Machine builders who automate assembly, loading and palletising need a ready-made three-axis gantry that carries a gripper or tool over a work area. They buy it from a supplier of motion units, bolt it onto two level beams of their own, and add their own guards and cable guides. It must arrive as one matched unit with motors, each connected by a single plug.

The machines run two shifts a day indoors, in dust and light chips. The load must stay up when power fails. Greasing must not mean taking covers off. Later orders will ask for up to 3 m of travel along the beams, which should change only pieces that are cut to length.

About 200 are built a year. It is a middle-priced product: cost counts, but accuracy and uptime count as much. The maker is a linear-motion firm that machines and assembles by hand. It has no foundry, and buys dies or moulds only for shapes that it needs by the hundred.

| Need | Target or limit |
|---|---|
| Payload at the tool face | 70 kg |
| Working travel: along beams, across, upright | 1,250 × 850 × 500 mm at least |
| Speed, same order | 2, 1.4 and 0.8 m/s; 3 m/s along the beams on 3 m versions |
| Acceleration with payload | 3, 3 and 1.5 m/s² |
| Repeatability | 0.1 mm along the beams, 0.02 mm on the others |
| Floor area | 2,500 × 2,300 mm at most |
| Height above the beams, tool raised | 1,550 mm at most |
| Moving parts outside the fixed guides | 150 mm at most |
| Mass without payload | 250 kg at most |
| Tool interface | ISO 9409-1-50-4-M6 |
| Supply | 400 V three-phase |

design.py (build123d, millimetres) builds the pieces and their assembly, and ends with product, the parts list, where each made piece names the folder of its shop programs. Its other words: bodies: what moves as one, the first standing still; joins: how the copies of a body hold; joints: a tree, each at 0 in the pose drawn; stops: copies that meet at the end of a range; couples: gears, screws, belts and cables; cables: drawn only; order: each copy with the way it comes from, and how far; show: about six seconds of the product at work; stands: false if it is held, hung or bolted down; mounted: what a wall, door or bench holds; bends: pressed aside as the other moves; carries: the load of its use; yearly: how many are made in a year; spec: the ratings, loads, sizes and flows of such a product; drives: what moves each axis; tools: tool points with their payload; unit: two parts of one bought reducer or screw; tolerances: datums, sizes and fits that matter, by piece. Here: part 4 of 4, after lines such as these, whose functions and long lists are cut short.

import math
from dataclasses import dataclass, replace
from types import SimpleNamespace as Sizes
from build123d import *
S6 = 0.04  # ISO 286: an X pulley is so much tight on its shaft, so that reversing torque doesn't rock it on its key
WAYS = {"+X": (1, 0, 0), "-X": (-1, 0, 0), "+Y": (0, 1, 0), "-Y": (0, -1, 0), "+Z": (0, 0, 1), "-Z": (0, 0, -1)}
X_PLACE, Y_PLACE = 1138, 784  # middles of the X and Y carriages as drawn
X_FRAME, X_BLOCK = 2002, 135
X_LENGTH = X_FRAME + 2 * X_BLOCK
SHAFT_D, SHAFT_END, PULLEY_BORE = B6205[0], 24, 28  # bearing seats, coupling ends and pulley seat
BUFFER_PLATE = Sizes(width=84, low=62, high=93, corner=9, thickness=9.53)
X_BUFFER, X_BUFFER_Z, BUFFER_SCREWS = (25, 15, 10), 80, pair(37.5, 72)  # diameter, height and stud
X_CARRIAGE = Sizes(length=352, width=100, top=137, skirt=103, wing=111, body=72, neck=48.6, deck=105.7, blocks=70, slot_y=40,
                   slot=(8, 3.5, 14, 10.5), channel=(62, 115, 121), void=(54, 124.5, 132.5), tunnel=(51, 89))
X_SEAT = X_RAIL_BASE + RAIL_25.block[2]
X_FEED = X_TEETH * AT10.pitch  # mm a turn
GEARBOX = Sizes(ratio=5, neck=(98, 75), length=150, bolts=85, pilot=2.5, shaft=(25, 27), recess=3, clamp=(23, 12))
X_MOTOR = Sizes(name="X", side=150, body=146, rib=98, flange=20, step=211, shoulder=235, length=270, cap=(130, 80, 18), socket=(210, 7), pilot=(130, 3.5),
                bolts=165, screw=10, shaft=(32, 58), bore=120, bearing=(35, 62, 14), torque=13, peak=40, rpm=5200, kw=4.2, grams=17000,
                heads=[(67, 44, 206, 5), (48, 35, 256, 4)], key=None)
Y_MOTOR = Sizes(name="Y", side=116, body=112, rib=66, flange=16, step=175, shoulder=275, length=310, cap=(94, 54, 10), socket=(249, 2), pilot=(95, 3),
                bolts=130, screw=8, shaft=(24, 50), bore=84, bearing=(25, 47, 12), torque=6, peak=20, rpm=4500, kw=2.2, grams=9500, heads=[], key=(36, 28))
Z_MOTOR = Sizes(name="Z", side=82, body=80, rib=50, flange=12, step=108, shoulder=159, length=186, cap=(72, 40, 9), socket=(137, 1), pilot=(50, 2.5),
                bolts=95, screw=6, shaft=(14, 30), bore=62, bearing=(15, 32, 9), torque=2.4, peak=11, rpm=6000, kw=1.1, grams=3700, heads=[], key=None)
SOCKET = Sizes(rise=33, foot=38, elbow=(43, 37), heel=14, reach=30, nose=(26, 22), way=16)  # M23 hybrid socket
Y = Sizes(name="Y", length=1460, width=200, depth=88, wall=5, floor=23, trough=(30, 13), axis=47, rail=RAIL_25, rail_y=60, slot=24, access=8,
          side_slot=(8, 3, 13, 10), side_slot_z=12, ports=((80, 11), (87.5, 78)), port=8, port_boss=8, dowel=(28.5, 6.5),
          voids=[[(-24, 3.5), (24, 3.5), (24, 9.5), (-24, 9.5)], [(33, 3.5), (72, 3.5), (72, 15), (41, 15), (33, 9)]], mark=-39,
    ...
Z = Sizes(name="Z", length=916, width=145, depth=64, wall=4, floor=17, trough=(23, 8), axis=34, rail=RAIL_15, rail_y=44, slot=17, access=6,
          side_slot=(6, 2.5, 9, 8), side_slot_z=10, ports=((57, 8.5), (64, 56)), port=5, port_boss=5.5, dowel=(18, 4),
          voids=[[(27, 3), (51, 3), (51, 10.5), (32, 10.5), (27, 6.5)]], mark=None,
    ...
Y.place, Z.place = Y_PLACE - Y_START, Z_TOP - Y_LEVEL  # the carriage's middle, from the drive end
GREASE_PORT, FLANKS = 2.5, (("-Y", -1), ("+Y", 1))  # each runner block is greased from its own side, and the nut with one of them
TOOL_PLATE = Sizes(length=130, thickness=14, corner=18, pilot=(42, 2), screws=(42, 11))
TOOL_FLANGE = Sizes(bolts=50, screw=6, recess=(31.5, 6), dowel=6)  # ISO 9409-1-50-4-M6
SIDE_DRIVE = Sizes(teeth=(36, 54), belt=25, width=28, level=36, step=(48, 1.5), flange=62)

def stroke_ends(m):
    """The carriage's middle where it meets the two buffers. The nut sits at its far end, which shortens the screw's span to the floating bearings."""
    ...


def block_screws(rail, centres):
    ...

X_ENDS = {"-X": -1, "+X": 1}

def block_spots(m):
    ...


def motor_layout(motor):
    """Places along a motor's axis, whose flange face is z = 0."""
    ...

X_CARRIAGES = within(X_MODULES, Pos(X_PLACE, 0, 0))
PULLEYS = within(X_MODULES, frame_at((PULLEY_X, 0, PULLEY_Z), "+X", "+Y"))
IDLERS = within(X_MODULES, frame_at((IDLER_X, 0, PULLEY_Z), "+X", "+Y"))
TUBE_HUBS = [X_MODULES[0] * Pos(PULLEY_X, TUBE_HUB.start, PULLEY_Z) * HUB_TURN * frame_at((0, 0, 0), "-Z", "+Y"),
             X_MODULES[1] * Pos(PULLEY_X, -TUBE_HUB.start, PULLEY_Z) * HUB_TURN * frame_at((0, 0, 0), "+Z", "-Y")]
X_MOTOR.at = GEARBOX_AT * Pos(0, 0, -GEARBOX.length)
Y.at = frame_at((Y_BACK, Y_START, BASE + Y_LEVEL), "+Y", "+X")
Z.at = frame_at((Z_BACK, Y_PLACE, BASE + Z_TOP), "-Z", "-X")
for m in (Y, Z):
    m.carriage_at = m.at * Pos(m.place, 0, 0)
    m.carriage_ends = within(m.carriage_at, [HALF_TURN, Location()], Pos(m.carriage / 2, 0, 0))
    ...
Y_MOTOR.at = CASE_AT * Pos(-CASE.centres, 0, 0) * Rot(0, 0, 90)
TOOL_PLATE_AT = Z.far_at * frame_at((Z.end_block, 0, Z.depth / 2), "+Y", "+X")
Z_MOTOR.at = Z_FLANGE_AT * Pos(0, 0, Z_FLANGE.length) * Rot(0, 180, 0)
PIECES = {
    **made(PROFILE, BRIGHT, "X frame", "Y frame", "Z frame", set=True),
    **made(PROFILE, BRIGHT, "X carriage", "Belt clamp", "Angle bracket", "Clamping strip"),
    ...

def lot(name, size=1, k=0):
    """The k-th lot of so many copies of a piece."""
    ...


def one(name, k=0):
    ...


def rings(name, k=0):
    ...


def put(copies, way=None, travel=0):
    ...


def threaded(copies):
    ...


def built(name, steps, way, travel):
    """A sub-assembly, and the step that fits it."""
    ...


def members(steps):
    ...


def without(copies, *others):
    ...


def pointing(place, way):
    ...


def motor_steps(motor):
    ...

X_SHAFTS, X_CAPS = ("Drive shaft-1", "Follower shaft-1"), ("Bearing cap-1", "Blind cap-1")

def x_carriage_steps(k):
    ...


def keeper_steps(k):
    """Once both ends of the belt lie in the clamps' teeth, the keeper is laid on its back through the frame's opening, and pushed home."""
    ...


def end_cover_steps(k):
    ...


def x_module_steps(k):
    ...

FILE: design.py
def bracket_steps(k):
    foot = [put([one("Angle bracket", k)]), put(lot("Bracket dowel", 2, k), "-Z", 20), put([one("Carriage plate", k)], "-Z", 25), put(lot("Bracket screw", 4, k), "-Z", 35),
            put(lot("Carriage dowel", 2, k), "-Z", 20), put([one("Module dowel", k)], "+X", 20)]
    return [*built(f"bracket {k + 1}", foot, "+Z", 40), put(lot("Carriage plate screw", 12, k), "+Z", 35)]


def runner_screws(m):
    """Those that go in on the bench, and the inner row of the two free blocks."""
    copies = zip(lot(f"{m.name} runner screw", 16), block_screws(m.rail, block_spots(m)))
    inner = [copy for copy, (_, y) in copies if -m.rail_y < y < 0]
    return without(lot(f"{m.name} runner screw", 16), inner), inner


def slide_steps(m):
    """What rides on the rails of a screw module. The free blocks hang on their outer screws, which stay slack until the slide is on its rails."""
    n, k, way = m.name, int(m is Z), lambda name: pointing(m.at, name)
    ends = [step for e, end in enumerate(X_ENDS) for piece, screw in (("Strip shoe", "Shoe screw"), ("Strip deflector", "Deflector screw"))
            for step in (put(lot(piece, 2, 2 * k + e), way(end), 20), put(lot(screw, 4, 2 * k + e), way(end), 45))]
    return [put([f"{n} carriage-1"]), put(lot(f"{n} runner block", 4), way("-Z"), 50), put(lot(f"{n} push screw", 4), way("+Y"), 15), put(runner_screws(m)[0], way("+Z"), 50),
            *[put(lot("Grease nipple", 2, 2 * k + side), way(face), 15) for side, (face, _) in enumerate(FLANKS)], *ends,
            put([f"{n} ball screw-1", f"{n} ball nut-1"], way("+X"), m.length)]


def aligning_steps(m):
    """The free blocks are screwed tight where their rail puts them, and the nut, run up to the fixed bearing, where the screw puts it."""
    return put(runner_screws(m)[1], pointing(m.at, "+Z"), 50), put(lot(f"{m.name} nut screw", 4), pointing(m.at, "+X"), 40)


def plate_steps(m):
    n, k, face = m.name, int(m is Z), pointing(m.at, "+Z")
    return [put(lot("Plate dowel", 2, k), face, 20), put([f"{n} connection plate-1"], face, 25), put(lot(f"{n} plate screw", 6), face, 40), put(lot("Adapter dowel", 2, k), face, 20)]


def screw_module_steps(m):
    """The far block is screwed tight last, with the carriage run up to it, where the floating bearings have centred it."""
    n, k, (free_blocks, nut) = m.name, int(m is Z), aligning_steps(m)
    drive, far, face = (pointing(m.at, way) for way in ("-X", "+X", "+Z"))
    drive_end = [put([f"{n} drive end-1"]), put([f"{n} buffer-1"], far, 20)]
    far_end = [put([f"{n} far end-1"]), put([f"{n} buffer-2"], drive, 20), put(lot("Cover plate pin", 2, k), drive, 15)]
    return [put([f"{n} frame-1"]), put(lot(f"{n} rail", 2), far, m.length + 10), *built(f"{n} slide", slide_steps(m), drive, m.length + 60), free_blocks,
            put(lot("End dowel", 2, k), drive, 20), *built(f"{n} drive end", drive_end, drive, 190), put(lot(f"{n} drive end screw", 4), drive, 80),
            put(rings(f"{n} fixed bearing"), drive, 120), put([f"{n} locknut-1"], drive, 100), put([f"{n} shim-1"], drive, 100), nut,
            put([f"{n} cover plate-1"], face, 30), put(lot("Cover plate screw", 2, k), drive, 70), *built(f"{n} far end", far_end, far, 100),
            put(rings(f"{n} floating bearing", 0), far, 45), put(rings(f"{n} floating bearing", 1), far, 35), put([f"{n} screw circlip-1"], far, 20),
            put(lot(f"{n} end screw", 4), far, 80), *[put(["Sealing cap-1"], far, 15)] * (m is Y),
            threaded(lot(f"{n} sealing strip", 2)), put(lot(f"{n} strip plate", 4), face, 12), put(lot("Sealing strip screw", 4, k), face, 15), *plate_steps(m)]


SHELL_WAY = pointing(TUBE_HUBS[0], "+Y")
TUBE_STEPS = [
    *built("connecting shaft", [put(["Connecting tube-1"]), put(["Tube hub-1"], "-Y", 60), put(["Tube hub-2"], "+Y", 60)], tuple(-v for v in SHELL_WAY), 80),
    put(lot("Hub shell", 2), SHELL_WAY, 40), put(lot("Hub screw", 4), SHELL_WAY, 60)]
# The screws of both couplings and of the clamp ring go in slack, and are tightened through the access holes once the shafts are in
X_DRIVE_STEPS = [
    put(["Coupling key-1"], "+X", 15),
    *built("gear unit", [put(["Gearbox housing-1", "Gearbox output-1", "Gearbox input-1"]), put(["Clamp ring screw-1"], "+Z", 45), put(["X coupling-1"], "+Y", 40),
                         put(lot("X coupling screw", 2), "+Z", 45), put(["Gear adapter-1"], "+Y", 90), put(lot("Gearbox screw", 4), "+Y", 100)], "-Y", 60),
    put(lot("Gear adapter screw", 4), "-Y", 100), put(["Gearbox flange-1"], "-Y", 80), put(lot("Gearbox flange screw", 4), "-Y", 90), *motor_steps(X_MOTOR)]
MOTOR_PULLEY_STEPS = [put(["Motor pulley-1"]), put(["Pulley flange-1"], "+Y", 15), put(["Pulley flange-2"], "-Y", 15), put(["Motor bush-1"], "-Y", 30)]
SCREW_PULLEY_STEPS = [put(["Screw pulley-1"]), put(["Screw bush-1"], "-Y", 30)]
CASE_SCREWS = lot("Case screw", 4)
# Two case screws hold the case snug on its dowels while the jack screws tension the belt; the other two follow, and all four are tightened.
SIDE_DRIVE_STEPS = [
    put(["Screw key-1"], "+Z", 15), put(["Case flange-1"], "-Y", 90), put(lot("Case flange screw", 4), "-Y", 30), put(lot("Guide dowel", 2), "-Y", 20),
    *built("side drive", [put(["Drive case-1"]), *motor_steps(Y_MOTOR)], "-Y", 420), put(lot("Case washer", 4), "-Y", 70), put(CASE_SCREWS[::2], "-Y", 90),
    *built("motor pulley", MOTOR_PULLEY_STEPS, "-Y", 70), *built("screw pulley", SCREW_PULLEY_STEPS, "-Y", 70),
    put(lot("Bush screw", 4), "-Y", 50),  # each bush has slid onto its shaft slack, by hand; only these screws wedge it tight
    {"put": ["Side drive belt-1"], "in_place": "wound"},  # an endless belt, laid over both pulleys with the case slid in
    put(["Tension lid-1"], "+X", 20), put(lot("Lid screw", 3, 1), "+X", 20), put(lot("Jack screw", 2), "+X", 30), put(CASE_SCREWS[1::2], "-Y", 90),
    put(["Case cover-1"], "-X", 370), put(["Case lid-1"], "-X", 20), put(lot("Lid screw", 3, 0), "-X", 20)]
# The Y module hangs on the brackets' two dowels while its strips go on, the upper ones first. The follower module is bolted down where the bridge then puts it.
CLAMPING_STEPS = [step for k, way in ((1, "+Z"), (3, "+Z"), (0, "-Z"), (2, "-Z")) for step in (put([one("Clamping strip", k)], way, 15), put(lot("Clamping strip screw", 3, k), "+X", 35))]
Y_STEPS = [*built("Y module", screw_module_steps(Y), "+X", 120), *CLAMPING_STEPS, *SIDE_DRIVE_STEPS]
Z_COUPLING_STEPS = [put(["Z coupling-1"]), put(lot("Z coupling screw", 2), "+X", 35)]
Z_FRAME_STEPS = [
    *screw_module_steps(Z), put(["Motor flange-1"], "+Z", 50), put(lot("Motor flange screw", 4), "+Z", 90), *built("Z coupling", Z_COUPLING_STEPS, "+Z", 70), *motor_steps(Z_MOTOR),
    put(["Tool plate-1"], "-Z", 20), put(lot("Tool plate screw", 4), "-Z", 35)]
ADAPTER_SCREWS = lot("Adapter screw", 10)
Z_STEPS = [*built("Z module", [*Z_FRAME_STEPS, put(["Adapter plate-1"], "-X", 25), put(ADAPTER_SCREWS[6:], "-X", 35)], "+X", 60), put(ADAPTER_SCREWS[:6], "+X", 35)]
# Screws and locknuts go in with medium thread-locker, save those that tension a belt.
ORDER = [put(lot("X frame", 2)), *x_module_steps(0), *x_module_steps(1), *TUBE_STEPS, *X_DRIVE_STEPS, *bracket_steps(0), *bracket_steps(1), *Y_STEPS, *Z_STEPS]


def spindle(m):
    return [f"{m.name} ball screw-1", f"{m.name} fixed bearing inner-1", f"{m.name} locknut-1", f"{m.name} screw circlip-1", *lot(f"{m.name} floating bearing inner", 2)]


BODIES = {
    "base": [],
    "x shaft": [*X_SHAFTS, *lot("Drive pulley", 2), *lot("Key", 2), "Coupling key-1", *lot("Pulley bearing inner", 4), *lot("Shaft circlip", 4),
                *members(TUBE_STEPS), "X coupling-1", *lot("X coupling screw", 2), "Gearbox output-1"],
    "x rotor": ["X motor rotor-1", "Gearbox input-1", "Clamp ring screw-1"],
    **{f"idler {k + 1}": [one("Idler", k), *lot("Idler bearing outer", 2, k), *lot("Idler circlip", 2, k)] for k in (0, 1)},
    "y screw": [*spindle(Y), "Screw key-1", *members(SCREW_PULLEY_STEPS), *lot("Bush screw", 2, 1)],
    "y rotor": ["Y motor rotor-1", *members(MOTOR_PULLEY_STEPS), *lot("Bush screw", 2, 0)],
    "z screw": [*spindle(Z), *members(Z_COUPLING_STEPS), "Z motor rotor-1"],
    "saddle": without(members([step for m in (Y, Z) for step in (*slide_steps(m), *aligning_steps(m), *plate_steps(m))]), spindle(Y), spindle(Z)) + ["Adapter plate-1", *ADAPTER_SCREWS],
}
BODIES["ram"] = without(members(Z_STEPS), *BODIES.values())
BODIES["bridge"] = without(members([step for k in (0, 1) for step in x_carriage_steps(k) + keeper_steps(k) + end_cover_steps(k) + bracket_steps(k)] + Y_STEPS), *BODIES.values())


def joint(name, kind, on, moves, place, way, **more):
    return {"name": name, "type": kind, "on": on, "moves": moves, "at": list(place.position), "axis": list(WAYS[way]), **more}


X_CLEAR = X_BLOCK + BUFFER_PLATE.thickness + X_BUFFER[1] + X_CARRIAGE.length / 2
X_RANGE = [X_CLEAR - X_PLACE, X_LENGTH - X_CLEAR - X_PLACE]
Y_RANGE, Z_RANGE = ([end - m.place for end in stroke_ends(m)] for m in (Y, Z))
# The joints' ranges run from buffer to buffer. The controller works within limits that leave X its overtravel, and each screw two leads.
OVERTRAVEL = (100, 2 * Y.lead, 2 * Z.lead)
X_WORK, Y_WORK, Z_WORK = ((low + spare, high - spare) for (low, high), spare in zip((X_RANGE, Y_RANGE, Z_RANGE), OVERTRAVEL))
SIDE_RATIO = SIDE_DRIVE.teeth[1] / SIDE_DRIVE.teeth[0]
PAYLOAD = 70  # kg
PULLEY_LIMIT = 80  # N m that the X drive is set to give at most


def thrust(torque, feed, efficiency=0.9):
    """Newtons from N m at a shaft that feeds so many mm a turn."""
    return round(torque * 2000 * math.pi * efficiency / feed, -1)


def drive(name, motor, feed, peak=None):
    return {"joint": name, "by": [f"{motor.name} motor stator-1", f"{motor.name} motor rotor-1"], "rated": thrust(motor.torque, feed),
            "peak": peak or thrust(motor.peak, feed), "speed": round(motor.rpm / 60 * feed, -2), "brake": True}


def motor_leads(motor, body):
    """From the socket's pins to the winding, the brake, the earth stud and the encoder."""
    at = motor_layout(motor)
    _, wall, socket = at.socket

    def lead(d, finish, x, z, *points):
        way = [((x, wall + SOCKET.rise, socket - SOCKET.reach), "+Z"), ((x, wall + 12, socket + z), "-Y"), ((x, motor.bore / 2 + 8, socket + z), "-Y"), *points]
        return {"d": d, "finish": finish, "through": [[body, list((motor.at * Pos(*point)).position), list(pointing(motor.at, heading))] for point, heading in way]}

    return [lead(3, "orange rubber", 0, 2, ((0, at.lead, at.brake[0] + 2), "+Z"), ((0, at.lead, at.stator[0]), "+Z")),
            lead(2, "red rubber", 4, 0, ((4, at.lead - 8, at.brake[0]), "+Z")),
            lead(2, "green and yellow rubber", 2, -3, ((at.ring, at.ring / 2, at.bulkhead + 3), "-Y"), ((at.ring, 3.5, at.bulkhead + 2), "-Y")),
            lead(1.6, "blue rubber", -3, -2, ((-at.ring, at.ring / 2, at.bulkhead + 5), "-Y"), ((-at.ring, 0, at.bulkhead), "-Z"), ((-at.ring, 0, at.board), "-Z"))]


product = {
    "name": "Three-axis linear module gantry",
    "yearly": 200,
    "pieces": PIECES,
    "bodies": BODIES,
    "joins": [
        *[[one("X frame", k), one("X rail", k), "stake"] for k in (0, 1)],
        *[[f"{n} frame-1", rail, "stake"] for n in "YZ" for rail in lot(f"{n} rail", 2)],
        *[[one("Magnet strip", k), one("X frame", k // 2), "glue"] for k in range(4)],
        *[[one("Wiper", k), one("End cover", k), "glue"] for k in range(4)],
        *[[one("Pulley bearing inner", k), X_SHAFTS[k // 2], "press"] for k in range(4)],
        # Each drive pulley goes into its block warmed to 130 C, and shrinks onto the shaft that is pushed through it
        *[[one("Drive pulley", k), X_SHAFTS[k], "press"] for k in (0, 1)],
        *[[one("Idler bearing outer", k), one("Idler", k // 2), "press"] for k in range(4)],
        *[[ring, f"{n} ball screw-1", "press"] for n in "YZ" for ring in lot(f"{n} floating bearing inner", 2)],
        *[[one(f"{n} buffer", k), f"{n} {end} end-1", "glue"] for n in "YZ" for k, end in enumerate(("drive", "far"))],
        *[[one("Tube hub", k), "Connecting tube-1", "glue"] for k in (0, 1)],
        *[[one("Hub shell", k), X_SHAFTS[k], "clamp"] for k in (0, 1)],
        *[["Motor pulley-1", flange, "stake"] for flange in lot("Pulley flange", 2)],
        ["X coupling-1", "Drive shaft-1", "clamp"], ["X coupling-1", "Gearbox output-1", "clamp"], ["Gearbox input-1", "X motor rotor-1", "clamp"],
        *[[one("Cover plate pin", k), f"{'YZ'[k // 2]} far end-1", "press"] for k in range(4)],
        ["Sealing cap-1", "Y far end-1", "press"],
        # The taper bushes slide on over their keys, and their own screws then wedge them tight on the shaft and in the pulley
        ["Motor bush-1", "Y motor rotor-1", "press"], ["Motor bush-1", "Motor pulley-1", "press"],
        ["Screw bush-1", "Y ball screw-1", "press"], ["Screw bush-1", "Screw pulley-1", "press"],
        ["Z coupling-1", "Z ball screw-1", "clamp"], ["Z coupling-1", "Z motor rotor-1", "clamp"],
    ],
    "joints": [
        joint("x", "slide", "base", "bridge", X_CARRIAGES[0] * Pos(0, 0, X_SEAT), "+X", range=X_RANGE),
        joint("x shaft", "hinge", "base", "x shaft", PULLEYS[0], "+Y"),
        joint("x rotor", "hinge", "base", "x rotor", X_MOTOR.at, "+Y"),
        *[joint(f"idler {k + 1}", "hinge", "base", f"idler {k + 1}", IDLERS[k], "+Y") for k in (0, 1)],
        joint("y", "slide", "bridge", "saddle", Y.nut_at, "+Y", range=Y_RANGE),
        joint("y screw", "hinge", "bridge", "y screw", Y.fixed_at, "+Y"),
        joint("y rotor", "hinge", "bridge", "y rotor", Y_MOTOR.at, "+Y"),
        joint("z", "slide", "saddle", "ram", Z.nut_at, "+Z", range=Z_RANGE),
        joint("z screw", "hinge", "ram", "z screw", Z.fixed_at, "+Z"),
    ],
    "stops": [
        *[{"joint": "x", "at": at, "between": [one("Belt clamp", k), one("X buffer", k)]} for k, at in enumerate(X_RANGE)],
        *[{"joint": m.name.lower(), "at": at, "between": [f"{m.name} {part}-1", one(f"{m.name} buffer", k)]}
          for m, ends in ((Y, Y_RANGE), (Z, Z_RANGE)) for k, (at, part) in enumerate(zip(ends, ("carriage", "ball nut")))],
    ],
    "couples": [
        # Pulley and clamp don't mesh: the X belt runs between them, and moves the bridge by the pulley's teeth times their pitch at each turn
        {"follows": "x shaft", "drive": "x", "ratio": 360 / X_FEED, "between": ["Drive pulley-1", "Belt clamp-1"]},
        *[{"follows": f"idler {k + 1}", "drive": "x shaft", "between": [one("Idler", k), one("Drive pulley", k)], "belt": one("X belt", k)} for k in (0, 1)],
        {"follows": "x rotor", "drive": "x shaft", "ratio": GEARBOX.ratio, "between": ["Gearbox input-1", "Gearbox output-1"], "unit": True},
        {"follows": "y screw", "drive": "y", "ratio": -360 / Y.lead, "between": ["Y ball screw-1", "Y ball nut-1"], "unit": True},
        {"follows": "y rotor", "drive": "y screw", "between": ["Motor pulley-1", "Screw pulley-1"], "belt": "Side drive belt-1"},
        {"follows": "z screw", "drive": "z", "ratio": 360 / Z.lead, "between": ["Z ball screw-1", "Z ball nut-1"], "unit": True},
    ],
    "bends": [
        *[[one("Cover strip", k), piece] for k in (0, 1) for piece in (one("X carriage", k), *lot("Strip ramp", 2, k), *lot("Wiper", 2, k))],
        # Each sealing strip is led down by the shoes and up by the deflectors; carriage, screws and dowels only pass over it there, and don't touch it
        *[[one(f"{n} sealing strip", side), piece] for k, n in enumerate("YZ") for side in (0, 1)
          for piece in (f"{n} carriage-1", *lot(f"{n} plate screw", 3, side), *lot("Plate dowel", 2 * side, k))],
        *[[one(f"{n} sealing strip", side), piece] for k, n in enumerate("YZ") for side in (0, 1) for end in (4 * k + 1 - side, 4 * k + 2 + side)
          for piece in (one("Strip deflector", end), one("Strip shoe", end), *lot("Shoe screw", 2, end))],
    ],
    # With the full payload the controller speeds X and Y up at 4 m/s2 and Z at 2 m/s2, which stays within the rated thrusts.
    # At top speed the screws turn at 3000 (Y) and 6000 rpm (Z); four fifths of their lowest whirling speeds are 3100 and 6900 rpm.
    "drives": [drive("x", X_MOTOR, X_FEED / GEARBOX.ratio, thrust(PULLEY_LIMIT, X_FEED, 1)), drive("y", Y_MOTOR, Y.lead / SIDE_RATIO), drive("z", Z_MOTOR, Z.lead)],
    "tools": [{"on": "Tool plate-1", "at": list((TOOL_PLATE_AT * Pos(0, 0, TOOL_PLATE.thickness)).position), "payload_kg": PAYLOAD}],
    # Electrics. Drives, controller and stop circuit stand in a cabinet of their own. This version comes without the optional energy
    # chains: the installer plugs one hybrid cable (3 phases, earth, 2 brake and 2 data cores) into each motor's keyed M23 socket.
    #   Supply   400 V three-phase, fused at 16 A in the cabinet, to the three servo drives; 24 V DC, fused at 5 A, for brakes and logic;
    #            12 V, 0.1 A, from each drive for its encoder.
    #   Earth    each motor has its own stud; the installer bonds the anodised frames at their slots, and fences the work room.
    #   X motor  servo drive of 20 A peak, set to 15 A for the belts' sake (11 A rated); brake 24 V 0.8 A on its brake output; encoder on its data pair; X socket.
    #   Y motor  servo drive of 20 A peak (5 A rated, 18 A peak); brake 24 V 0.7 A on its brake output; encoder on its data pair; Y socket.
    #   Z motor  servo drive of 20 A peak (3 A rated, 14 A peak); brake 24 V 0.6 A, 5 N m, on its brake output; encoder on its data pair; Z socket.
    #   Stop     two channels to each drive, category 1: it brakes the axis under power, then takes the torque off and drops the brake.
    #   Limits   the absolute encoders need no home or limit switches: from them each drive watches a safely limited position, and a speed
    #            from which it can still stop before that limit. They also pass on the winding's temperature, at which the drive trips.
    "cables": [*motor_leads(X_MOTOR, "base"), *motor_leads(Y_MOTOR, "bridge"), *motor_leads(Z_MOTOR, "ram")],
    "tolerances": {name: {"features": [{"at": [-(PULLEY_BORE + S6) / 2, 0, 0], "size": "js6"}]} for name in ("Drive shaft", "Follower shaft")},
    "order": ORDER,
    "show": [
        {"move": {"x": -550, "y": -480, "z": Z_WORK[1]}, "seconds": 1.4},
        {"move": {"z": 0}, "seconds": 0.7},
        {"move": {"z": Z_WORK[1]}, "seconds": 0.7},
        {"move": {"x": X_WORK[1], "y": Y_WORK[1]}, "seconds": 1.6},
        {"move": {"z": 0}, "seconds": 0.7},
        {"move": {"z": 120}, "seconds": 0.4},
        {"move": {"x": 0, "y": 0, "z": 0}, "seconds": 1},
    ],
    "carries": [{"on": ["Tool plate-1"], "newtons": round(9.81 * PAYLOAD, -1)}],
    "stands": False,
    "mounted": lot("X frame", 2),
    "spec": {"grams": 215000, "volts": 400, "mates": [["Tool plate-1", f"PCD {TOOL_FLANGE.bolts}"]]},
}
